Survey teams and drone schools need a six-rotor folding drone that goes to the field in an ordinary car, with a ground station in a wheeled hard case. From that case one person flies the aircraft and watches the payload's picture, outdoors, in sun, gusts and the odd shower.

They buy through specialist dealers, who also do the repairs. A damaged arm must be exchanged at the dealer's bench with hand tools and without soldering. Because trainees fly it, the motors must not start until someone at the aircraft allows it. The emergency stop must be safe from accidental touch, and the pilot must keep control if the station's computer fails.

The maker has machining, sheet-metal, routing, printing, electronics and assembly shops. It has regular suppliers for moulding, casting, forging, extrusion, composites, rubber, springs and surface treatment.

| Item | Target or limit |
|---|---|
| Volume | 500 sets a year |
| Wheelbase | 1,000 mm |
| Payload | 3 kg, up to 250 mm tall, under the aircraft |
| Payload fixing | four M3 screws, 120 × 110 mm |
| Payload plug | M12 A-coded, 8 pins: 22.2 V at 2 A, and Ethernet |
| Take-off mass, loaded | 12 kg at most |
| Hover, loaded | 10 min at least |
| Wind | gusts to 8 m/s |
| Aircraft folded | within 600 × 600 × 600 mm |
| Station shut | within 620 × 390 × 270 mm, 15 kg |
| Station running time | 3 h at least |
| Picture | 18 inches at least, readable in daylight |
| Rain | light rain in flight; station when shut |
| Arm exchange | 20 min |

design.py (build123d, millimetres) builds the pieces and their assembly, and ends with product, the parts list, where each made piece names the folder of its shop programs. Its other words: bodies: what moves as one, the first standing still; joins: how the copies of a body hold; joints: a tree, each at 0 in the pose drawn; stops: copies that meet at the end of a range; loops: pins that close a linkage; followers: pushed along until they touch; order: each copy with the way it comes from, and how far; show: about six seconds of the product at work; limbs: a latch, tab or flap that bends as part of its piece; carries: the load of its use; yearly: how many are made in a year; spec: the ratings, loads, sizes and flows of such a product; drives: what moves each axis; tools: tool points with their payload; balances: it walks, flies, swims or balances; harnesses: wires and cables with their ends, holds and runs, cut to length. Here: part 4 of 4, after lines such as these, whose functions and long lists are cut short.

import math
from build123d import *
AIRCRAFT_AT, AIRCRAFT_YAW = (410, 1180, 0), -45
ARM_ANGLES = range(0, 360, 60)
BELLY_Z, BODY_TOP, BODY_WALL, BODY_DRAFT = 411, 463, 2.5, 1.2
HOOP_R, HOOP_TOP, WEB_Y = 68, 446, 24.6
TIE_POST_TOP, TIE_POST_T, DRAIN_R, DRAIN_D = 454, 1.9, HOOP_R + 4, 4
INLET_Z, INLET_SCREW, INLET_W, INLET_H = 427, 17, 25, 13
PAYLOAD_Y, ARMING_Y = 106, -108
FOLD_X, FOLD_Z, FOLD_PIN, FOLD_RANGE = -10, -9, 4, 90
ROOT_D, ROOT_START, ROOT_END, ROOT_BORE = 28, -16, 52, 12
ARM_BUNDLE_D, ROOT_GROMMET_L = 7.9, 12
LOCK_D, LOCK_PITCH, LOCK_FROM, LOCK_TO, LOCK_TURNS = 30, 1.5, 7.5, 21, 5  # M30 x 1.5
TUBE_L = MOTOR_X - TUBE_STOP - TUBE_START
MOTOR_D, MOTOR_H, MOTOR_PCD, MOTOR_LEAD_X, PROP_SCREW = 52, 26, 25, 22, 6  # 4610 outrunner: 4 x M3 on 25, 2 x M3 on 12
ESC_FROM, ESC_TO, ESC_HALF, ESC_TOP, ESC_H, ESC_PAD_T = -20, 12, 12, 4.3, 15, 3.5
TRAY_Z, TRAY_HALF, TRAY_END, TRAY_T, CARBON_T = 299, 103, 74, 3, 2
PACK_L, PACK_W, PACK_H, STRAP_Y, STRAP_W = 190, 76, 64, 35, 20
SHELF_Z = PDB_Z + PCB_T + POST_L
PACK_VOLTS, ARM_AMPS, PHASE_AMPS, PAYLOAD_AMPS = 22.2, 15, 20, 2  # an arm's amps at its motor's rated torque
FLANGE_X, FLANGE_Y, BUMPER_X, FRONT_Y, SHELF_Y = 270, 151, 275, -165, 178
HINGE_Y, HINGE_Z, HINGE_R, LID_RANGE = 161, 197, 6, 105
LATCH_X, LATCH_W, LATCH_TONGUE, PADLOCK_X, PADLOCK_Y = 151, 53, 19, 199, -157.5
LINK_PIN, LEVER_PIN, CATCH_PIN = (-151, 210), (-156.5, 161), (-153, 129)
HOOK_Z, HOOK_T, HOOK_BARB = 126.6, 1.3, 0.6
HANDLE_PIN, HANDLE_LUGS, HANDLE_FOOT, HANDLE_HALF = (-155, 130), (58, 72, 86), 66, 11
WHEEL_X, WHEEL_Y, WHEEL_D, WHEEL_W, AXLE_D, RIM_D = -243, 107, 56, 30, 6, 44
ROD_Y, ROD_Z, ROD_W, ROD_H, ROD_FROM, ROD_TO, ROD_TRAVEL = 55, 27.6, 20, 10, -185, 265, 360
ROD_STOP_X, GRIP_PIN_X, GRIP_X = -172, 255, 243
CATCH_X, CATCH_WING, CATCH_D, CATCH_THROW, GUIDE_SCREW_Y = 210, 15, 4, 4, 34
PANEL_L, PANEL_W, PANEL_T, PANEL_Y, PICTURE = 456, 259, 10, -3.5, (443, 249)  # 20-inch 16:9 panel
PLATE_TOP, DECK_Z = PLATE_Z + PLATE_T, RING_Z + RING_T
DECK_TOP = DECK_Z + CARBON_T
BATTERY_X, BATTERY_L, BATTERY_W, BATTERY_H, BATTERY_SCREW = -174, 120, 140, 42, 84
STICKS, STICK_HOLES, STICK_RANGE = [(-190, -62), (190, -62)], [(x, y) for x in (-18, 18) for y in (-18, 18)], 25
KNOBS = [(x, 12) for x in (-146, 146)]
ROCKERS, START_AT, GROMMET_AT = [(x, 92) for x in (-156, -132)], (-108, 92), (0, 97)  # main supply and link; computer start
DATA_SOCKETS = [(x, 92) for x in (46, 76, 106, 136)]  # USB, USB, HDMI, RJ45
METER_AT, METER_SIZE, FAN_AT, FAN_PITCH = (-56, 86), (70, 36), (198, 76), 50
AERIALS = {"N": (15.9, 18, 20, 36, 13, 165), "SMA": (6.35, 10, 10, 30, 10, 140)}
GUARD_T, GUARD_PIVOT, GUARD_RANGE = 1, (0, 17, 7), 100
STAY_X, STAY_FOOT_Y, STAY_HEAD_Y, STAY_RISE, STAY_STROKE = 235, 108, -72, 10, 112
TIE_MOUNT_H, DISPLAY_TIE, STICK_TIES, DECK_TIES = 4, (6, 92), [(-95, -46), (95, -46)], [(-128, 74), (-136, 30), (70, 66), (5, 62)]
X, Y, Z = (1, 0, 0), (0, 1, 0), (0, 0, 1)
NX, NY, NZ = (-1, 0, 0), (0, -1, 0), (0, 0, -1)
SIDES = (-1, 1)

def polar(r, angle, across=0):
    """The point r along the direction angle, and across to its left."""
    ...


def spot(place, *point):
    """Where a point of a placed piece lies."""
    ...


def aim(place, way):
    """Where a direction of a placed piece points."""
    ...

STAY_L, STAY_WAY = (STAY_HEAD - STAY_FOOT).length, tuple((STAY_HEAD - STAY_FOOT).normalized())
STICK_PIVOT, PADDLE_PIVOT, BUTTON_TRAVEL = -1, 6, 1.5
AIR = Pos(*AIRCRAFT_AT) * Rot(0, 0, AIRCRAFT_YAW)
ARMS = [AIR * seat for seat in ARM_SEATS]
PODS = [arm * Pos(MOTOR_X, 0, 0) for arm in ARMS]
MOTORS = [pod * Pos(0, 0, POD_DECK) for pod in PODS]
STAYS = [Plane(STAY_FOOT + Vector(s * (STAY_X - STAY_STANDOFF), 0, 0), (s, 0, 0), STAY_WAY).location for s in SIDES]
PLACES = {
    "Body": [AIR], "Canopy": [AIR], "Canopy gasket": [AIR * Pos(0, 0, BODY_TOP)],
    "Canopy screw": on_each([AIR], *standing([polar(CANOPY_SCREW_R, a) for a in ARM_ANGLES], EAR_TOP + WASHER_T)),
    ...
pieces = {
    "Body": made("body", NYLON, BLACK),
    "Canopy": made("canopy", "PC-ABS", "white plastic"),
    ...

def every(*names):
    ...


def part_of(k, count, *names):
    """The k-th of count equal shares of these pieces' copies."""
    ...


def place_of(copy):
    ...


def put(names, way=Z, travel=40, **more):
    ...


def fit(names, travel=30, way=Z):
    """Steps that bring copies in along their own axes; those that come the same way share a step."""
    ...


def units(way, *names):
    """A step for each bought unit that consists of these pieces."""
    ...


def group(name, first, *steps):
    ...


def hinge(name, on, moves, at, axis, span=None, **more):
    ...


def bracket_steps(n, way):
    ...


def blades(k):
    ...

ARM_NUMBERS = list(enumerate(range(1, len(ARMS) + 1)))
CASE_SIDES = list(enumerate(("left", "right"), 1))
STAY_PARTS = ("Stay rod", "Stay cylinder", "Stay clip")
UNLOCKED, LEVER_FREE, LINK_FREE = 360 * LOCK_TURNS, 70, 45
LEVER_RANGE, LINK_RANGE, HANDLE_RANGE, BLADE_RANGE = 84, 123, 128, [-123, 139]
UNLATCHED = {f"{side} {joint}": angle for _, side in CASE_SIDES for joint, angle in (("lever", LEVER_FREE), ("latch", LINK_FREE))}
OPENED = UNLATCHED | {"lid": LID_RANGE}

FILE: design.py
bodies = {
    "station": [],
    "airframe": every("Body", "Canopy", "Canopy gasket", "Canopy washer", "Canopy screw", "Status lens", "Light board", "Hinge stub", "Stub screw", "Fold pin", "Fold washer", "Fold spring", "Fold nut",
                      "Payload socket", "Payload nut", "Arming button", "Arming nut", "Grip pad", "Collar washer", "Leg socket", "Socket screw", "Strut", "Tray clamp",
                      "Skid tee", "Collar bolt", "Collar nut", "Skid", "Skid sleeve", "Battery tray", "Tray screw", "Tray nut", "Flight battery", "Battery strap", "Battery socket", "Battery plug",
                      "Inlet screw", "Body insert", "Distribution board", "Avionics post", "Avionics plate", "Avionics screw", "Damping pad", "Flight controller", "Satellite receiver", "Air radio"),
    "lid": every("Lid", "Lid seal", "Hinge pin", "Link pin", "Display frame", "Frame nut", "Sealing washer", "Lid screw", "Bezel standoff", "Stay standoff", "Driver standoff", "Display driver", "Driver screw", "Display pad",
                 "Display panel", "Panel screw", "Display bezel", "Bezel screw", "Head screw") + part_of(1, 2, "Stay bracket", "Bracket nut", "Ball stud") + ["Tie mount-1"],
    "carry handle": ["Carry handle-1"],
    "pull handle": every("Trolley rod", "Trolley grip", "Grip pin", "Stop pin"),
    "handle catch": ["Catch bolt-1"],
    "stop guard": ["Guard cover-1"],
    "fan": ["Fan rotor-1"],
    "arming cap": ["Arming cap-1"],
}
joints = [
    {"name": "take-off", "type": "slide", "on": "station", "moves": "airframe", "at": AIRCRAFT_AT, "axis": Z, "range": [0, 400], "loose": True},
    # The two gas stays bear 4.7 of the shut lid's 5.4 N m, lift it from about 20 degrees on, and hold it on its stops with 4 N m.
    hinge("lid", "station", "lid", (0, HINGE_Y, HINGE_Z), NX, [0, LID_RANGE], holds_by=["Stay cylinder-1", "Stay rod-1"], after=UNLATCHED),
    hinge("carry handle", "station", "carry handle", (0, *HANDLE_PIN), NX, [0, HANDLE_RANGE], holds_by="hand"),
    {"name": "pull handle", "type": "slide", "on": "station", "moves": "pull handle", "at": (GRIP_X, 0, ROD_Z), "axis": X, "range": [0, ROD_TRAVEL], "holds_by": ["Catch bolt-1", "Trolley rod-2"],
     "after": {"handle catch": CATCH_THROW}},
    {"name": "handle catch", "type": "slide", "on": "station", "moves": "handle catch", "at": (CATCH_X, GUIDE_SCREW_Y, ROD_Z), "axis": NY, "range": [0, CATCH_THROW]},
    hinge("stop guard", "station", "stop guard", spot(place_of("Guard base-1"), *GUARD_PIVOT), NX, [0, GUARD_RANGE], holds_by="hand", after=OPENED),
    hinge("fan", "station", "fan", (*FAN_AT, DECK_Z), Z),
    {"name": "arming cap", "type": "slide", "on": "airframe", "moves": "arming cap", "at": spot(AIR, 0, ARMING_Y, BELLY_Z), "axis": Z, "range": [0, BUTTON_TRAVEL]},
]
stops = [{"joint": "lid", "at": LID_RANGE, "between": ["Lid-1", "Tub-1"]}, *[{"joint": "pull handle", "at": at, "between": ["Stop pin-1", "Trolley guide-1"]} for at in (0, ROD_TRAVEL)]]
drives, loops, limbs, followers = [], [], [], []
# Each machine screw without a lock nut goes in with removable thread-locking compound, which isn't listed
joins = [
    ["Battery plug-1", "Battery socket-1", "press"],  # pushed in by hand and held by its sprung contacts
    ["Canopy gasket-1", "Canopy-1", "glue"], ["Status lens-1", "Body-1", "glue"], ["Light board-1", "Body-1", "glue"], ["Lid seal-1", "Lid-1", "press"],
    ["Flight controller-1", "Damping pad-1", "glue"], ["Grip pad-1", "Battery tray-1", "glue"], ["Name strip-1", "Tub-1", "rests"], ["Stop pin-1", "Trolley rod-1", "press"],
    ["Battery pad-1", "Equipment plate-1", "glue"], ["Battery pad-1", "Station battery-1", "glue"],
    *[[copy, "Avionics plate-1", "glue"] for copy in every("Damping pad", "Satellite receiver", "Air radio")],
    *[[copy, "Body-1", "press"] for copy in every("Body insert")],  # knurled inserts, melted in
    *[[copy, "Flight battery-1", "tie"] for copy in every("Battery strap")],  # closed by hook and loop round battery and tray
    *[[f"{collar}-{k}", f"Strut-{k}", "clamp"] for collar in ("Leg socket", "Tray clamp", "Skid tee") for k in range(1, 5)],
    *[[copy, f"Skid-{k + 1}", "glue"] for k in range(2) for copy in part_of(k, 2, "Skid tee", "Skid sleeve")],
    # Nuts and standoffs in sheet are self-clinching: the sheet flows into their undercut
    *[[copy, f"Stay bracket-{k + 1}", "press"] for k, copy in enumerate(every("Bracket nut"))],
    *[[copy, "Display frame-1", "press"] for copy in every("Frame nut", "Bezel standoff", "Stay standoff", "Driver standoff")],
    *[[copy, "Display frame-1", "glue"] for copy in every("Display pad")],
    *[[copy, "Equipment plate-1", "press"] for copy in every("Board standoff")],
    *[[copy, base, "glue"] for copy, base in zip(every("Tie mount"), ["Display frame-1"] + 2 * ["Keyboard-1"] + 4 * ["Control deck-1"])],
    *[[copy, "Control deck-1", "snap"] for copy in every("Rocker switch", "Power meter")],
]

for piece, kind, axis, span in (("Paddle", "hinge", NX, [0, 20]), ("Rocker", "hinge", NX, [0, 16]), ("Button cap", "slide", NZ, [0, BUTTON_TRAVEL])):
    for n, place in enumerate(PLACES[piece], 1):
        name = f"{piece.lower()} {n}"
        bodies[name] = [f"{piece}-{n}"]
        joints.append({"name": name, "type": kind, "on": "station", "moves": name, "at": spot(place, 0, 0, 0), "axis": axis, "range": span,
                       **({"after": OPENED | {"stop guard": GUARD_RANGE}} if name == "paddle 4" else {})})

for kind, (_, _, _, knuckle, _, _) in AERIALS.items():
    base, whip = every(f"{kind} aerial base", f"{kind} aerial whip")
    bodies[f"{kind} aerial"] = [whip]
    joints.append(hinge(f"{kind} aerial", "station", f"{kind} aerial", spot(place_of(base), 0, 0, knuckle), NY, [0, 90], holds_by=[base, whip], after=OPENED))

arm_steps, cover_steps, propeller_steps = [], [], []
for k, n in ARM_NUMBERS:
    arm, out, up, spin = ARMS[k], aim(ARMS[k], X), aim(ARMS[k], Z), aim(ARMS[k], NZ if k % 2 else Z)
    bodies[f"arm {n}"] = part_of(k, 6, "Arm root", "Root grommet", "Arm tube", "Root pin", "Motor pod", "Pod key", "Pod clamp screw", "Arm bush", "Speed controller", "Controller pad", "Pod cover", "Pod cover screw",
                                 "Motor stator", "Motor winding", "Motor bearing", "Motor screw")
    bodies[f"sleeve {n}"] = part_of(k, 6, "Lock sleeve", "Sleeve brake")
    bodies[f"rotor {n}"] = part_of(k, 6, "Motor bell", "Propeller hub", "Hub screw", "Blade bush", "Blade washer", "Blade spring", "Propeller cap", "Blade screw")
    joints += [
        # The fold pin's nut draws the cheeks onto the thrust washers; their 1.5 N m of friction let the unlocked arm down gently and keep it folded.
        hinge(f"fold {n}", "airframe", f"arm {n}", spot(arm, FOLD_X, 0, FOLD_Z), aim(arm, Y), [0, FOLD_RANGE], after={f"lock {n}": UNLOCKED}, holds_by=[f"Lock sleeve-{n}", f"Hinge stub-{n}"]),
        # Thread and cone are greased. Five turns free the arm. After eight the sleeve leaves its thread and slides on the tube, where the pod keeps it
        {"name": f"lock {n}", "type": "screw", "on": f"arm {n}", "moves": f"sleeve {n}", "at": spot(arm, 0, 0, 0), "axis": out, "pitch": LOCK_PITCH, "range": [0, 360 * (LOCK_TO - LOCK_FROM) / LOCK_PITCH],
         "holds_by": [f"Sleeve brake-{n}", f"Arm root-{n}"]},
        hinge(f"rotor {n}", f"arm {n}", f"rotor {n}", spot(MOTORS[k], 0, 0, 0), spin),
    ]
    # Each blade screw clamps cap, bush and hub metal to metal; the blade turns on the bush, and a wave spring of 30 N brakes it with 75 N mm, over four times its own moment.
    for letter, blade in zip("ab", blades(k)):
        bodies[f"blade {n}{letter}"] = [blade]
        washer = part_of(k, 6, "Blade washer")["ab".index(letter)]
        joints.append(hinge(f"blade {n}{letter}", f"rotor {n}", f"blade {n}{letter}", spot(place_of(blade), 0, 0, 0), spin, BLADE_RANGE, holds_by=[washer, blade]))
    stops += [{"joint": f"fold {n}", "at": FOLD_RANGE, "between": [f"Arm root-{n}", "Body-1"]}, {"joint": f"lock {n}", "at": 0, "between": [f"Lock sleeve-{n}", f"Hinge stub-{n}"]}]
    # 335 rpm/V gives 0.0285 N m a phase amp: 20 A without end, 32 A at the peak. The hover with payload takes about 0.42 N m at 4,100 rpm.
    drives.append({"joint": f"rotor {n}", "by": [f"Motor stator-{n}", f"Motor bell-{n}"], "rated": 0.55, "peak": 0.9, "speed": 39000, "brake": False})
    joins += [[f"Root grommet-{n}", f"Arm root-{n}", "press"], [f"Arm tube-{n}", f"Arm root-{n}", "glue"], [f"Motor pod-{n}", f"Arm tube-{n}", "clamp"],
              [f"Root pin-{n}", f"Arm root-{n}", "glue"], [f"Arm bush-{n}", f"Arm tube-{n}", "glue"], [f"Controller pad-{n}", f"Speed controller-{n}", "glue"]]
    arm_steps += [
        group(f"sleeve {n}", f"Lock sleeve-{n}", put(f"Sleeve brake-{n}", out)),
        group(f"arm {n}", f"Arm root-{n}", *fit([f"Root grommet-{n}"], 20, NZ), put(f"Arm tube-{n}", out, 60), *fit([f"Root pin-{n}"], 20, NZ), put(f"@sleeve {n}", out, 340), put(f"Arm bush-{n}", out), put(f"Motor pod-{n}", out, 60),
              *fit(part_of(k, 6, "Pod key", "Pod clamp screw")), put(part_of(k, 6, "Motor stator", "Motor winding", "Motor bearing", "Motor bell"), up),
              *fit(part_of(k, 6, "Motor screw"), 40), *fit([f"Speed controller-{n}"], 40, NZ),
              *fit(part_of(k, 6, "Fold washer")), put(f"Hinge stub-{n}", aim(arm, NX)), *fit([f"Fold pin-{n}"], 50), *fit([f"Fold spring-{n}"]), *fit([f"Fold nut-{n}"])),
        put(f"@arm {n}", up, 60), *fit(part_of(k, 6, "Stub screw")),
    ]
    cover_steps += [put(f"{piece}-{n}", aim(arm, NZ), 30) for piece in ("Controller pad", "Pod cover")]
    washers = part_of(k, 6, "Blade washer")
    propeller_steps += [put(copy, up, 30) for copy in (f"Propeller hub-{n}", part_of(k, 6, "Hub screw", "Blade bush"), washers[:2], blades(k), washers[2:], part_of(k, 6, "Blade spring"),
                                                       f"Propeller cap-{n}", part_of(k, 6, "Blade screw"))]

wheel_steps, latch_steps = [], []

for n, side in CASE_SIDES:
    s = SIDES[n - 1]
    stick = (*STICKS[n - 1], DECK_TOP + STICK_PIVOT)
    bodies |= {f"{side} latch": [f"Latch link-{n}", f"Lever pin-{n}"], f"{side} lever": [f"Latch lever-{n}"], f"{side} wheel": [f"Wheel-{n}", f"Tyre-{n}"],
               f"{side} gimbal": [f"Joystick gimbal-{n}"], f"{side} stick": [f"Joystick lever-{n}"], f"{side} knob": [f"Potentiometer shaft-{n}", f"Knob-{n}"],
               f"{side} lower stay": [f"Stay rod-{n}", f"Stay clip-{2 * n - 1}"], f"{side} upper stay": [f"Stay cylinder-{n}", f"Stay clip-{2 * n}"]}
    joints += [
        hinge(f"{side} stay foot", "station", f"{side} lower stay", spot(STAYS[n - 1], 0, 0, 0), X),
        {"name": f"{side} stay", "type": "slide", "on": f"{side} lower stay", "moves": f"{side} upper stay", "at": spot(STAYS[n - 1], 0, 0, STAY_L / 2), "axis": STAY_WAY, "range": [-2, STAY_STROKE]},
        hinge(f"{side} latch", "lid", f"{side} latch", (s * LATCH_X, *LINK_PIN), NX, [0, LINK_RANGE], after={f"{side} lever": LEVER_FREE}, holds_by="hand"),
        hinge(f"{side} lever", f"{side} latch", f"{side} lever", (s * LATCH_X, *LEVER_PIN), NX, [0, LEVER_RANGE], holds_by=[f"Latch lever-{n}", "Tub-1"]),
        hinge(f"{side} wheel", "station", f"{side} wheel", (WHEEL_X, s * WHEEL_Y, WHEEL_D / 2), Y),
        hinge(f"{side} stick fore", "station", f"{side} gimbal", stick, NX, [-STICK_RANGE, STICK_RANGE]),
        hinge(f"{side} stick aside", f"{side} gimbal", f"{side} stick", stick, Y, [-STICK_RANGE, STICK_RANGE]),
        hinge(f"{side} knob", "station", f"{side} knob", (*KNOBS[n - 1], DECK_TOP), Z, [-150, 150]),
    ]
    loops.append({"between": [f"{side} upper stay", "lid"], "at": spot(STAYS[n - 1], 0, 0, STAY_L), "axis": X})
    limbs.append({"name": f"{side} hook", "of": f"Latch lever-{n}", "box": [(-LATCH_TONGUE, FRONT_Y + 2.6, HOOK_Z - 3), (LATCH_TONGUE, CATCH_PIN[0] + 9, HOOK_Z + 3)],
                  "at": (0, FRONT_Y + 2.6, HOOK_Z - HOOK_T / 2), "axis": NX, "range": [0, 5]})
    followers.append({"joint": f"{side} hook", "between": [f"{side} hook", f"Catch pin-{n}"], "toward": -1})
    joins += [[f"Hinge pin-{n}", "Lid-1", "press"], [f"Link pin-{n}", "Lid-1", "press"], [f"Lever pin-{n}", f"Latch link-{n}", "press"], [f"Handle pin-{n}", "Tub-1", "press"],
              [f"Tyre-{n}", f"Wheel-{n}", "overmould"], [f"Axle-{n}", f"Wheel housing-{n}", "press"], [f"Grip pin-{n}", f"Trolley rod-{n}", "press"],
              [f"Catch pin-{n}", "Tub-1", "press"], [f"Knob-{n}", f"Potentiometer shaft-{n}", "press"]]
    wheel_steps += [group(f"{side} wheel", f"Wheel-{n}", {"put": [f"Tyre-{n}"], "in_place": "poured"}), put(f"@{side} wheel", NZ, 70)]
    latch_steps += [group(f"{side} latch", f"Latch link-{n}", put(f"Latch lever-{n}", NZ), *fit([f"Lever pin-{n}"], 60)), {"put": [f"@{side} latch"], "path": [(0, 0, -2), (0, -40, 0)]}]

order = [
    {"put": ["Tub-1"]},
    put(every("Wheel housing"), NZ, 70), *fit(every("Housing screw"), 80), *wheel_steps, *fit(every("Axle"), 60),
    group("pull handle", "Trolley grip-1", put(every("Trolley rod"), NX), *fit(every("Grip pin", "Stop pin"))),
    group("trolley", "Trolley guide-1", put("@pull handle")), put("@trolley", NZ), put(every("Catch case", "Catch bolt"), NY, 15), *fit(every("Guide screw")),
    put("Carry handle-1", NY), *fit(every("Handle pin"), 40), *fit(every("Catch pin"), 70), put("Name strip-1"), *fit(["Pressure vent-1"]), *fit(["Vent nut-1"]),
    group("equipment", "Equipment plate-1", put(every("Board standoff"), NZ), *fit(every("Computer spacer")), put(every("Pillar", "Computer", "Power board", "Ground radio", "Battery pad")), put("Station battery-1", Z, 100),
          put("Battery clamp-1", Z, 100), *fit(every("Pillar screw", "Board screw", "Computer screw", "Radio screw", "Battery clamp screw"))),
    put("@equipment", Z, 170), *fit(every("Plate screw"), 170), put("Support ring-1", Z, 80), *fit(every("Ring screw"), 80),
    group("deck", "Control deck-1", put(every("Keyboard", "Control spacer"), NZ), *units(NZ, "Joystick base", "Joystick gimbal", "Joystick lever"),
          put(every("Fan frame", "Fan rotor"), NZ), put("Control board-1", NZ), *fit(every("Unit screw", "Fan screw", "Spacer screw")),
          put(every("USB socket", "HDMI socket", "Network socket", "Charge socket", "N socket", "SMA socket", "Power meter", "Deck grommet")),
          *units(Z, "Push button", "Button cap"), *units(Z, "Rocker switch", "Rocker"), *units(Z, "Guard base", "Guard cover"), put("Paddle nut-4", Y),
          *units(NZ, "Paddle switch", "Paddle"), *units(NZ, "Potentiometer", "Potentiometer shaft"),
          *fit(every("Paddle nut")[:3] + every("Knob nut", "Button nut", "Data socket nut", "Charge nut", "N nut", "SMA nut")), *fit(every("Tie mount")[1:]), put(every("Knob"))),
    put("@deck", Z, 100), *fit(every("Deck screw"), 80), *units(Z, "N aerial base", "N aerial whip"), *units(Z, "SMA aerial base", "SMA aerial whip"),
    *bracket_steps(1, Z), *bracket_steps(2, Z), *fit(every("Foot screw"), 80),
    # The display is built into the lid on the bench.
    group("lid", "Lid-1", put("Lid seal-1", NZ),
          group("display", "Display frame-1", *fit(every("Frame nut")), *fit(every("Bezel standoff", "Stay standoff", "Driver standoff"), 30, NZ), put(["Display driver-1", "Tie mount-1"]), *fit(every("Driver screw")),
                put(every("Display pad"), NZ), put("Display panel-1", NZ), *fit(every("Panel screw")), put("Display bezel-1", NZ), *fit(every("Bezel screw")),
                *bracket_steps(3, NZ), *bracket_steps(4, NZ), *fit(every("Head screw"))),
          put("@display", NZ, 60), *fit(every("Sealing washer")), *fit(every("Lid screw"))),
    put("@lid", Z, 60), *fit(every("Hinge pin"), 70),
    # With the lid open, the stays snap sideways onto their ball studs.
    *[put(part_of(k, 2, *STAY_PARTS), (-s, 0, 0), 9) for k, s in enumerate(SIDES)],
    *latch_steps, *fit(every("Link pin"), 70),

    group("aircraft", "Body-1", put(every("Body insert", "Light board", "Status lens"), Z, 60), *fit(["Battery socket-1"], 20, NZ), *fit(every("Inlet screw")),
          *fit(["Payload socket-1"]), *fit(["Payload nut-1"]), *units(NZ, "Arming button", "Arming cap"), *fit(["Arming nut-1"]),
          *arm_steps, put(every("Leg socket"), NZ), *fit(every("Socket screw"), 60),
          *fit(every("Strut"), 60, NZ), *fit(every("Tray clamp"), 320, NZ), *fit(every("Skid tee"), 50), *fit(every("Skid"), 300), *fit(every("Skid sleeve"), 120),
          *fit(every("Collar washer")), *fit(every("Collar bolt")), *fit(every("Collar nut")), put("Battery tray-1", aim(AIR, Y), 200), *fit(every("Tray screw"), 15), *fit(every("Tray nut")),
          put("Distribution board-1", Z, 60), *fit(every("Avionics post"), 60),
          group("avionics", "Avionics plate-1", put(every("Damping pad", "Satellite receiver", "Air radio")), put("Flight controller-1")),
          put("@avionics"), *fit(every("Avionics screw")), *cover_steps, *fit(every("Pod cover screw")),
          group("canopy", "Canopy-1", put("Canopy gasket-1", NZ)), put("@canopy", Z, 70), put(every("Canopy washer")), *fit(every("Canopy screw"), 40), *propeller_steps,
          put("Grip pad-1", aim(AIR, NY), 220), put("Flight battery-1", aim(AIR, NY), 220), {"put": every("Battery strap"), "in_place": "threaded"}, *fit(["Battery plug-1"])),
    put("@aircraft"),
]

# Aircraft, 22.2 V from the flight battery, 60 A in the hover with payload, 90 A at the motors' rated torque and 190 A for seconds at their peak: QS8 plug (the main switch),
#   shunt on the distribution board, and an XT60 to each arm's 40 A speed controller, which feeds its motor by three phase leads and takes its throttle from the flight
#   controller through the board and a latching plug. The motors' line has no fuse. The payload socket has 22.2 V behind a 3 A fuse, and Ethernet to the air radio.
#   It is pinned as M12 A-coded Ethernet: data on 6, 4, 5 and 8; the spare pairs carry plus on 1 and 7 and the return on 2 and 3, two 2 A contacts a pole.
# Aircraft, 5 V 3 A from the board's converter, behind a 2 A fuse: flight controller, and through it the satellite receiver and the air radio; status light.
#   The flight controller gives no throttle until the arming button under the tail has been pressed.
# Station, 21.6 V from its battery, 3.7 A behind a 5 A fuse, the main switch and the meter: computer, and two converters of 12 V 3 A, one for display, backlight and fan,
#   one (behind the link switch) for the radio and the control board.
# Station, 5 V from the control board's own regulator: sticks, knobs, paddles and buttons, which so fly the aircraft without the computer. The outer right paddle, under its
#   guard, stops the motors, but only when one of its contacts has opened and the other has closed.
# Station, 5 V from the computer's USB: keyboard.
def socket(board, ref, **more):
    return {"board": f"{board} board-1", "ref": ref, **more}


def end(copy, by, at, out, row=X, **more):
    """A wire's end on a unit, in the unit's own coordinates."""
    place = place_of(copy)
    return {"on": copy, "by": by, "at": spot(place, *at), "out": aim(place, out), "row": aim(place, row), **more}


def tied(n, d):
    """A cable tie round a bundle of diameter d and the n-th tie mount."""
    place = place_of(f"Tie mount-{n}")
    return {"tie": {"tie": f"Tie mount-{n}", "at": spot(place, 0, 0, TIE_MOUNT_H + d / 2), "along": aim(place, X)}}


def lead(name, after, start, finish, way, size, *cores, cover=None, holds=None):
    """Wires from one end to another; a core is (net, pin, pin, colour, amps)."""
    return {"name": name, "after": after, "ends": {"a": start, "b": finish}, "holds": holds or {}, "runs": [{"via": ["a", *way, "b"], **({"cover": cover} if cover else {})}],
            "wires": [[net, f"a.{a}", f"b.{b}", f"{size} {colour}", amps] for net, a, b, colour, amps in cores]}


def cable(name, after, start, finish, way, kind, d, holds=None, **more):
    return {"name": name, "after": after, "ends": {"a": start, "b": finish}, "holds": holds or {}, "runs": [["a", *way, "b"]], "cables": [{"kind": kind, "d": d, "from": "a", "to": "b", **more}]}


def pin_to_pin(nets, amps=0.05):
    """Cores that join like pins: supplies red, returns black, signals white."""
    return [(net, k, k, "red" if net[0] == "+" else "black" if net == "GND" else "white", amps if net[0] == "+" or net == "GND" else 0.01) for k, net in enumerate(nets, 1) if net]


def stick_nets(side):
    return "+5V", f"{side}_X", f"{side}_Y", None, "GND"


def panel_nets(side):
    """Two buttons, the knob and two paddles, from the middle of the deck outward; the motor stop also has its second contact wired."""
    return f"{side}_SW1", "GND", f"{side}_SW2", "GND", "+5V", f"{side}_KNOB", "GND", f"{side}_SW3", "GND", f"{side}_SW4", "GND", *["RUN"] * (side == "R")


def pair(net, plus, minus, amps):
    """A red and a black core; plus and minus give the pin at each end."""
    return (net, *plus, "red", amps), ("GND", *minus, "black", amps)


def arm_harness(k):
    """Threaded into the arm on the bench; gripped in the root and tied to the body, with a loop between them for the fold."""
    n, arm, heading = k + 1, ARMS[k], AIR * Rot(0, 0, ARM_ANGLES[k])
    pins = {pin: spot(PODS[k], ESC_FROM, y, z) for pin, y, z in (("1", -2, -1), ("2", 2, -1), ("3", -0.7, 2.5), ("4", 0.7, 2.5))}
    own = {"fitted_in_place": True, "keyed": "reaches only the socket at its own arm"}
    return {"name": f"Arm {n}", "after": "Distribution board-1",
            "ends": {"supply": socket("Distribution", f"J{n + 1}", **own), "signal": socket("Distribution", f"J{n + 7}", **own),
                     "esc": end(f"Speed controller-{n}", "lead", (ESC_FROM, 0, 0), NX, Y, pins=pins)},
            "holds": {"post": {"tie": "Body-1", "at": spot(heading, HOOP_R + (TIE_POST_T + ARM_BUNDLE_D) / 2, 0, TIE_POST_TOP - 5), "along": NZ},
                      "root": {"by": f"Root grommet-{n}", "at": spot(arm, ROOT_START + ROOT_GROMMET_L - 3, 0, 0), "along": aim(arm, X)}},
            "runs": [["supply", 42, spot(heading, 62, 0, 461), "post"], {"via": ["signal", 88, spot(heading, 42, 0, 461), spot(heading, 62, 0, 470), "post"], "cover": "twisted"},
                     {"via": ["post", 102, spot(heading, 78, 0, 428), spot(heading, 98, 0, 419), spot(arm, -28, 0, -5), "root", 344, spot(arm, TUBE_L, 0, 0), "esc"], "cover": "braid"}],
            "wires": [["VBAT", "supply.2", "esc.2", "AWG14 red silicone", ARM_AMPS], ["GND", "supply.1", "esc.1", "AWG14 black silicone", ARM_AMPS],
                      [f"PWM{n}", "signal.1", "esc.3", "AWG26 white silicone", 0.01], ["GND", "signal.2", "esc.4", "AWG26 black silicone", 0.01]]}


def panel_harness(k):
    s, side = SIDES[k], "LR"[k]
    controls = [*[(copy, -18, 2) for copy in every("Push button")[2 * k:2 * k + 2][::s]], (f"Potentiometer-{k + 1}", -14, 3), *[(copy, -16, 2 + (copy == "Paddle switch-4")) for copy in part_of(k, 2, "Paddle switch")[::s]]]
    tags = [f"u{n}.{pin + 1}" for n, (_, _, count) in enumerate(controls) for pin in range(count)]
    forks = {f"y{n}": {"at": (s * x, 20, 108), "along": (s, 0, 0)} for n, x in enumerate((68, 96, 126, 156))}
    trunk = ["board", *forks, "u4"]
    return {"name": f"Panel {side}", "after": WIRED_DECK, "holds": forks,
            "ends": {"board": socket("Control", f"J{5 + k}", keyed="reaches only its own side"), **{f"u{n}": end(copy, "solder", (0, 0, z), NZ, Y, pitch=4) for n, (copy, z, _) in enumerate(controls)}},
            "runs": [[a, length, b] for a, length, b in zip(trunk, (36, 30, 32, 32, 60), trunk[1:])] + [[fork, 32, f"u{n}"] for n, fork in enumerate(forks)],
            "wires": [[net, f"board.{pin}", tag, f"AWG26 {colour}", 0.01] for (net, pin, _, colour, _), tag in zip(pin_to_pin(panel_nets(side)), tags)]}


def payload_leads(pins, y):
    """A row of four leads at the back of the payload socket."""
    copy = "Payload socket-1"
    return end(copy, "lead", (0, y, -12), NZ, pins={str(pin): spot(place_of(copy), x, y, -12) for pin, x in zip(pins, (-3, -1, 1, 3))})


def side_port(by, y, **more):
    return end("Computer-1", by, (-85, y, 9.5), NX, Y, **more)


def rear_port(by, x, **more):
    return end("Computer-1", by, (x, 85, 9.5), Y, **more)


def on_the_web(s, z):
    """A place on the outside of a rear arm's front web."""
    x, y = polar(88, -60, WEB_Y + 2.2)
    return spot(AIR, s * x, y, z)


def to_the_lid(x):
    """From under the deck through its grommet, and behind the display's lower edge."""
    return [(x, GROMMET_AT[1], 120), (x, GROMMET_AT[1], DECK_TOP), (x, 127, 180), (x, 130, 198), (x, 120, 216)]


# The tails from the deck to the equipment lie in service loops, so that the deck can stand on the rear rim while they are plugged.
WIRED_DECK, LATER, CONTROLLER = "Knob-2", {"after": "@deck"}, "Flight controller-1"
PAYLOAD_SUPPLY, PAYLOAD_DATA = {1: "PAYLOAD", 7: "PAYLOAD", 2: "GND", 3: "GND"}, {6: "TX_P", 4: "TX_N", 5: "RX_P", 8: "RX_N"}
harnesses = [
    *[lead(f"Motor {n}", f"Speed controller-{n}", end(f"Motor stator-{n}", "lead", (MOTOR_LEAD_X, 0, 0), NZ, Y, pitch=3.2), end(f"Speed controller-{n}", "solder", (ESC_TO, 0, -1.5), X, Y, pitch=3.2),
           [18], "AWG16 silicone", *[(f"{phase}{n}", pin, (4 - pin) if k % 2 else pin, "black", PHASE_AMPS) for pin, phase in enumerate("UVW", 1)]) for k, n in ARM_NUMBERS],
    *[arm_harness(k) for k, _ in ARM_NUMBERS],
    lead("Flight battery", "Battery plug-1", end("Flight battery-1", "lead", (0, -PACK_L / 2, PACK_H - 12), NY, pitch=8), end("Battery socket-1", "solder", (0, -INLET_H / 2, 6.5), NY, drawn="Battery plug-1", pitch=9),
         [110], "AWG6 silicone", *pair("PACK", (1, 1), (2, 2), 6 * ARM_AMPS), cover="braid"),
    lead("Inlet", "Distribution board-1", end("Battery socket-1", "solder", (0, 0, -13), NZ, pitch=11), socket("Distribution", "J1"),
         [112, spot(AIR, 0, -105, 438), spot(AIR, 0, -74, 455)], "AWG6 silicone", *pair("PACK", (1, 1), (2, 2), 6 * ARM_AMPS)),
    lead("Status light", "Distribution board-1", socket("Distribution", "J16"), socket("Light", "J1"), [140, spot(AIR, 14, -40, 464), spot(AIR, 15, -90, 462)], "AWG26", *pin_to_pin(("+5V", "LIGHT", "GND"), 0.1), cover="twisted"),
    lead("Motor outputs", "@avionics", socket("Distribution", "J14"), end(CONTROLLER, "JST GH 8", (20, 10, 7), X, Y), [80, spot(AIR, 34, 12, 465), spot(AIR, 40, 10, 484)], "AWG28",
         *pin_to_pin((*(f"PWM{n}" for _, n in ARM_NUMBERS), "LIGHT", "GND"))),
    lead("Controller supply", "@avionics", socket("Distribution", "J15"), end(CONTROLLER, "JST GH 6", (-20, 10, 7), NX, Y), [80, spot(AIR, -34, 12, 465), spot(AIR, -40, 10, 484)], "AWG26",
         *pin_to_pin(("+5V", "+5V", "CURRENT", "VOLTAGE", "GND", "GND"), 0.7)),
    lead("Satellite receiver", CONTROLLER, end(CONTROLLER, "JST GH 7", (-8, 29, 7), Y), end("Satellite receiver-1", "lead", (0, -24, 5), NY, pitch=0.9), [27], "AWG28",
         *pin_to_pin(("+5V", "GNSS_TX", "GNSS_RX", "SCL", "SDA", None, "GND"), 0.1)),
    lead("Arming button", "@avionics", end("Arming button-1", "lead", (5.4, 0, -10.5), X, Y, pitch=1.2), end(CONTROLLER, "JST GH 2", (20, -8, 7), X, Y),
         [95, spot(AIR, 24, -108, 432), spot(AIR, 22, -104, 468), "rear", 51, "front", 65, spot(AIR, 30, -10, 472), spot(AIR, 38, -8, 484)], "AWG26", *pin_to_pin(("ARM", "GND"), 0.01), cover="twisted",
         holds={name: {"by": "tape", "on": "Avionics plate-1", "at": spot(AIR, 18, y, SHELF_Z - 1), "along": aim(AIR, Y)} for name, y in (("rear", -80), ("front", -30))}),
    lead("Air radio", CONTROLLER, end(CONTROLLER, "JST GH 5", (8, -29, 7), NY), end("Air radio-1", "JST GH 5", (0, 22, 6), Y), [27], "AWG26", *pin_to_pin(("+5V", "LINK_TX", "LINK_RX", "RC", "GND"), 0.8)),
    lead("Payload supply", "Distribution board-1", socket("Distribution", "J17"), payload_leads(PAYLOAD_SUPPLY, 3), [90, spot(AIR, 0, 78, 456)], "AWG22",
         *[(net, k, pin, "black" if net == "GND" else "red", PAYLOAD_AMPS / 2) for k, (pin, net) in enumerate(PAYLOAD_SUPPLY.items(), 1)], cover="twisted"),
    lead("Payload network", "@avionics", payload_leads(PAYLOAD_DATA, -2), end("Air radio-1", "JST GH 4", (-12, 22, 6), Y),
         [75, spot(AIR, -4, 100, 462), "front", 51, "rear", 110, spot(AIR, -34, -6, 476), spot(AIR, -30, -30, 488)], "AWG26",
         *[(net, pin, k, "white", 0.01) for k, (pin, net) in enumerate(PAYLOAD_DATA.items(), 1)], cover="twisted",
         holds={name: {"by": "tape", "on": "Avionics plate-1", "at": spot(AIR, -12, y, SHELF_Z - 1.2), "along": aim(AIR, NY)} for name, y in (("front", 80), ("rear", 30))}),
    *[cable(f"Aerial {n}", "@avionics", end("Air radio-1", "SMA", (s * 19, 15, 6), (s, 0, 0), Y, keyed="either socket serves"), {"by": "open", "body": "airframe", "at": on_the_web(s, 422), "out": Z},
            [62, "dab", 24], "coax with a sleeve dipole", 1.8, {"dab": {"by": "glue", "on": "Body-1", "at": on_the_web(s, 446), "along": NZ}}) for n, s in enumerate(SIDES, 1)],

    lead("Station battery", "Battery clamp-1", end("Station battery-1", "lead", (BATTERY_L / 2, 15, 32), X, Y, pitch=3.2), socket("Power", "J1"), [55], "AWG16 silicone", *pair("BAT", (2, 2), (1, 1), 3.6)),
    lead("Computer supply", "Battery clamp-1", socket("Power", "J6"), side_port("Mini-Fit 2x2", 52), [110], "AWG20", *pair("VSYS", (1, 3), (3, 1), 0.8), *pair("VSYS", (2, 4), (4, 2), 0.8)),
    lead("Radio supply", "Battery clamp-1", socket("Power", "J9"), end("Ground radio-1", "JST XH 2", (22, 49, 11), Y), [70], "AWG24", *pair("+12V_RADIO", (1, 1), (3, 2), 0.85), cover="twisted"),
    cable("Radio network", "Battery clamp-1", end("Ground radio-1", "RJ45", (33, -32, 12), X, Y), side_port("RJ45", -42), [60], "Cat6 slim patch cable", 3.6),
    lead("Display supply", "@equipment", socket("Power", "J7"), end("Display driver-1", "JST PH 4", (15, 31, 5), Y), [290, (-12, 80, 88), (10, 70, 80), *to_the_lid(4), "tie", 42], "AWG24",
         *pin_to_pin(("+12V", "+12V", "GND", "GND"), 1.1), cover="braid", holds=tied(1, 4)),
    cable("Display picture", "@equipment", side_port("HDMI", 30), end("Display driver-1", "HDMI", (-10, 31, 5), Y), [325, (8, 14, 62), (-4, 60, 60), *to_the_lid(-4)], "HDMI slim cable", 3.2),
    cable("Display panel", "Display panel-1", end("Display driver-1", "FFC 30", (0, -31, 4.5), NY), end("Display panel-1", "FFC 30", (0, -72, PANEL_T + 6), Y), [70], "FFC 30-way 0.5 pitch", 0.3),
    lead("Backlight", "Display panel-1", end("Display driver-1", "JST PH 6", (28, -31, 4.5), NY), end("Display panel-1", "JST PH 6", (30, -72, PANEL_T + 5.5), Y), [70], "AWG24",
         *pin_to_pin(("+12V", "+12V", "GND", "GND", "BACKLIGHT_ON", "DIM"), 1.1)),
    lead("Light sensor", "Display panel-1", end("Display driver-1", "JST GH 3", (-28, -31, 4.5), NY), end("Display panel-1", "JST GH 3", (-32, -72, PANEL_T + 5.5), Y), [68], "AWG28",
         *pin_to_pin(("+3V3", "AMBIENT", "GND"), 0.01)),

    *[panel_harness(k) for k in range(2)],
    *[lead(f"Stick {side}", WIRED_DECK, socket("Control", f"J{n + 2}", keyed="reaches only its own side"), end(f"Joystick base-{n}", "JST PH 5", (-s * 22, 0, -21), (-s, 0, 0), Y),
           [106, (s * 36, -4, 108), "tie", 76], "AWG26", *pin_to_pin(stick_nets(side), 0.02), cover="sleeve", holds=tied(n + 1, 3)) for n, s, side in zip((1, 2), SIDES, "LR")],
    lead("Main switch", WIRED_DECK, end("Rocker switch-1", "spade 4.8", (0, 0, -16), NZ, Y, pitch=8), socket("Power", "J2", **LATER), [200, (-150, 108, 68), (-120, 112, 78), (-106, 92, 106)],
         "AWG18 silicone", ("FUSED", 1, 1, "red", 3.6), ("SWITCHED", 2, 2, "orange", 3.6)),
    lead("Link switch", WIRED_DECK, end("Rocker switch-2", "spade 4.8", (0, 0, -16), NZ, Y, pitch=8), socket("Power", "J5", **LATER), [210, (-122, 55, 104), (-100, -12, 100), (-74, 20, 100)],
         "AWG22", ("VSYS", 1, 1, "red", 0.5), ("LINK", 2, 3, "orange", 0.5)),
    lead("Meter", WIRED_DECK, end("Power meter-1", "lead", (25, 0, -18), NZ, Y, pitch=3), socket("Power", "J3", **LATER), [200, (-34, 62, 96), (-56, 38, 104), (-76, 70, 112)], "AWG20",
         ("SWITCHED", 1, 1, "orange", 3.6), ("VSYS", 2, 2, "red", 3.6), ("GND", 3, 3, "black", 0.02)),
    lead("Charger", WIRED_DECK, end("Charge socket-1", "solder", (0, 0, -14), NZ, Y, pitch=3.5), socket("Power", "J4", **LATER), [210, (-165, 108, 84), (-110, 124, 92)], "AWG22",
         *pair("CHARGE", (1, 1), (2, 2), 2.5), cover="twisted"),
    lead("Fan", WIRED_DECK, end("Fan frame-1", "lead", (-30, -12, -12), NX, Y, pitch=1.2), socket("Power", "J8", **LATER), [103, "tie", 240, (36, 80, 122), (40, 118, 96), (-10, 116, 100)], "AWG26",
         *pair("+12V", (1, 1), (2, 2), 0.17), cover="twisted", holds=tied(6, 2)),
    lead("Computer start", WIRED_DECK, end("Push button-5", "solder", (0, 0, -18), NZ, Y, pitch=4), rear_port("JST ZH 2", -55, **LATER), [138, (-90, 66, 114), "tie", 260, (60, 52, 118), (104, 10, 102), (66, 26, 96), (64, 72, 74), (84, 82, 64)], "AWG26",
         ("START", 1, 1, "white", 0.01), ("GND", 2, 2, "black", 0.01), cover="twisted", holds=tied(7, 2)),
    lead("SBUS", WIRED_DECK, socket("Control", "J2", keyed="blue housing"), end("Ground radio-1", "JST GH 2", (33, 38, 12), X, Y, **LATER), [285, (-20, 0, 102), (-16, -86, 92), (12, -72, 78), (4, -24, 66)],
         "AWG26", *pin_to_pin(("SBUS", "GND"), 0.01), cover="twisted"),
    lead("Controls supply", WIRED_DECK, socket("Control", "J7"), socket("Power", "J10", **LATER), [240, (0, 10, 104), (-20, -44, 96), (-36, 10, 92)], "AWG22", *pair("+12V_RADIO", (1, 1), (2, 2), 0.06), cover="twisted"),
    cable("Controls USB", WIRED_DECK, socket("Control", "J1"), side_port("USB-A", 5, keyed="any USB port serves", **LATER), [285, (28, 10, 96), (24, -62, 100), (-12, -44, 86), (-2, 2, 66)], "USB cable 4x0.08 screened", 3.2,
          cores=[[net, str(pin), str(pin), colour, 0.1] for pin, (net, colour) in enumerate((("VBUS", "red"), ("D-", "white"), ("D+", "green"), ("GND", "black")), 1)]),
    cable("Keyboard", WIRED_DECK, end("Keyboard-1", "lead", (-60, 17, -16), NZ), side_port("USB-A", -17, keyed="any USB port serves", **LATER),
          [385, (-86, -72, 100), (-40, -112, 96), (36, -100, 100), (20, -52, 112), (-22, -36, 88)], "USB cable", 3.2, amps=0.1),
    *[cable(f"Deck socket {k + 1}", WIRED_DECK, end(copy, "lead", (0, 0, -22), NZ), rear_port(by, 26 * k - 38, keyed="any port of its kind serves", **LATER),
            [215, (DATA_SOCKETS[k][0] - 20, 100, 84), (DATA_SOCKETS[k][0] + 20, 122, 66)], kind, 3.4)
      for k, (copy, by, kind) in enumerate(zip(every("USB socket", "HDMI socket", "Network socket"), ("USB-A", "USB-A", "HDMI", "RJ45"), ("USB cable", "USB cable", "HDMI slim cable", "Cat6 slim patch cable")))],
    *[cable(f"Aerial lead {n}", WIRED_DECK, end(copy, "lead", (0, 0, z), NZ), end("Ground radio-1", "SMA", (x, 49, 11), Y, keyed="either socket serves", **LATER),
            [100, "tie", length, (-80, y, 114), (-50, y - 20, 100), (x - 62, 38, 84)], "coax RG316", 2.5, tied(n + 3, 2.5))
      for n, (copy, z, x, length, y) in enumerate((("N socket-1", -14, 4, 260, 10), ("SMA socket-1", -10, -10, 295, -30)), 1)],
]


def all_arms(joint, value):
    return {f"{joint} {n}": value for _, n in ARM_NUMBERS}


def blades_at(angle):
    """All blades folded toward the body by an angle."""
    return {f"blade {n}{letter}": angle * way * (-1) ** k for k, n in ARM_NUMBERS for letter, way in (("a", 1), ("b", -1))}


def both(joint, value):
    return {f"{side} {joint}": value for _, side in CASE_SIDES}


product = {
    "name": "Hexacopter with ground control station",
    "yearly": 500,
    "pieces": pieces, "bodies": bodies, "joins": joins, "joints": joints, "stops": stops, "drives": drives, "order": order, "harnesses": harnesses,
    "loops": loops, "limbs": limbs, "followers": followers,
    "balances": True,
    "tools": [{"on": "Battery tray-1", "at": spot(AIR, 0, 0, TRAY_Z), "payload_kg": 3}],
    "carries": [{"on": ["Battery tray-1"], "newtons": 83}],  # battery and payload at 1.7 g
    "spec": {"grams": 20500},
    "show": [
        {"move": both("lever", LEVER_FREE) | all_arms("lock", UNLOCKED) | blades_at(90), "seconds": 0.6},
        {"move": both("latch", LINK_FREE) | all_arms("fold", FOLD_RANGE), "seconds": 0.9},
        {"move": {"lid": LID_RANGE} | all_arms("fold", 0), "seconds": 1.1},
        {"move": all_arms("lock", 0) | blades_at(0) | {"N aerial": 90, "SMA aerial": 90, "rocker 1": 16, "rocker 2": 16, "paddle 3": 20}, "seconds": 0.6},
        {"move": all_arms("rotor", 3600) | {"take-off": 350, "left stick fore": 20, "fan": 1800}, "seconds": 2, "steady": True},
        {"move": all_arms("rotor", 5760) | {"take-off": 0, "left stick fore": -15, "right stick aside": 15, "fan": 3240}, "seconds": 1.5, "steady": True},
    ],
}
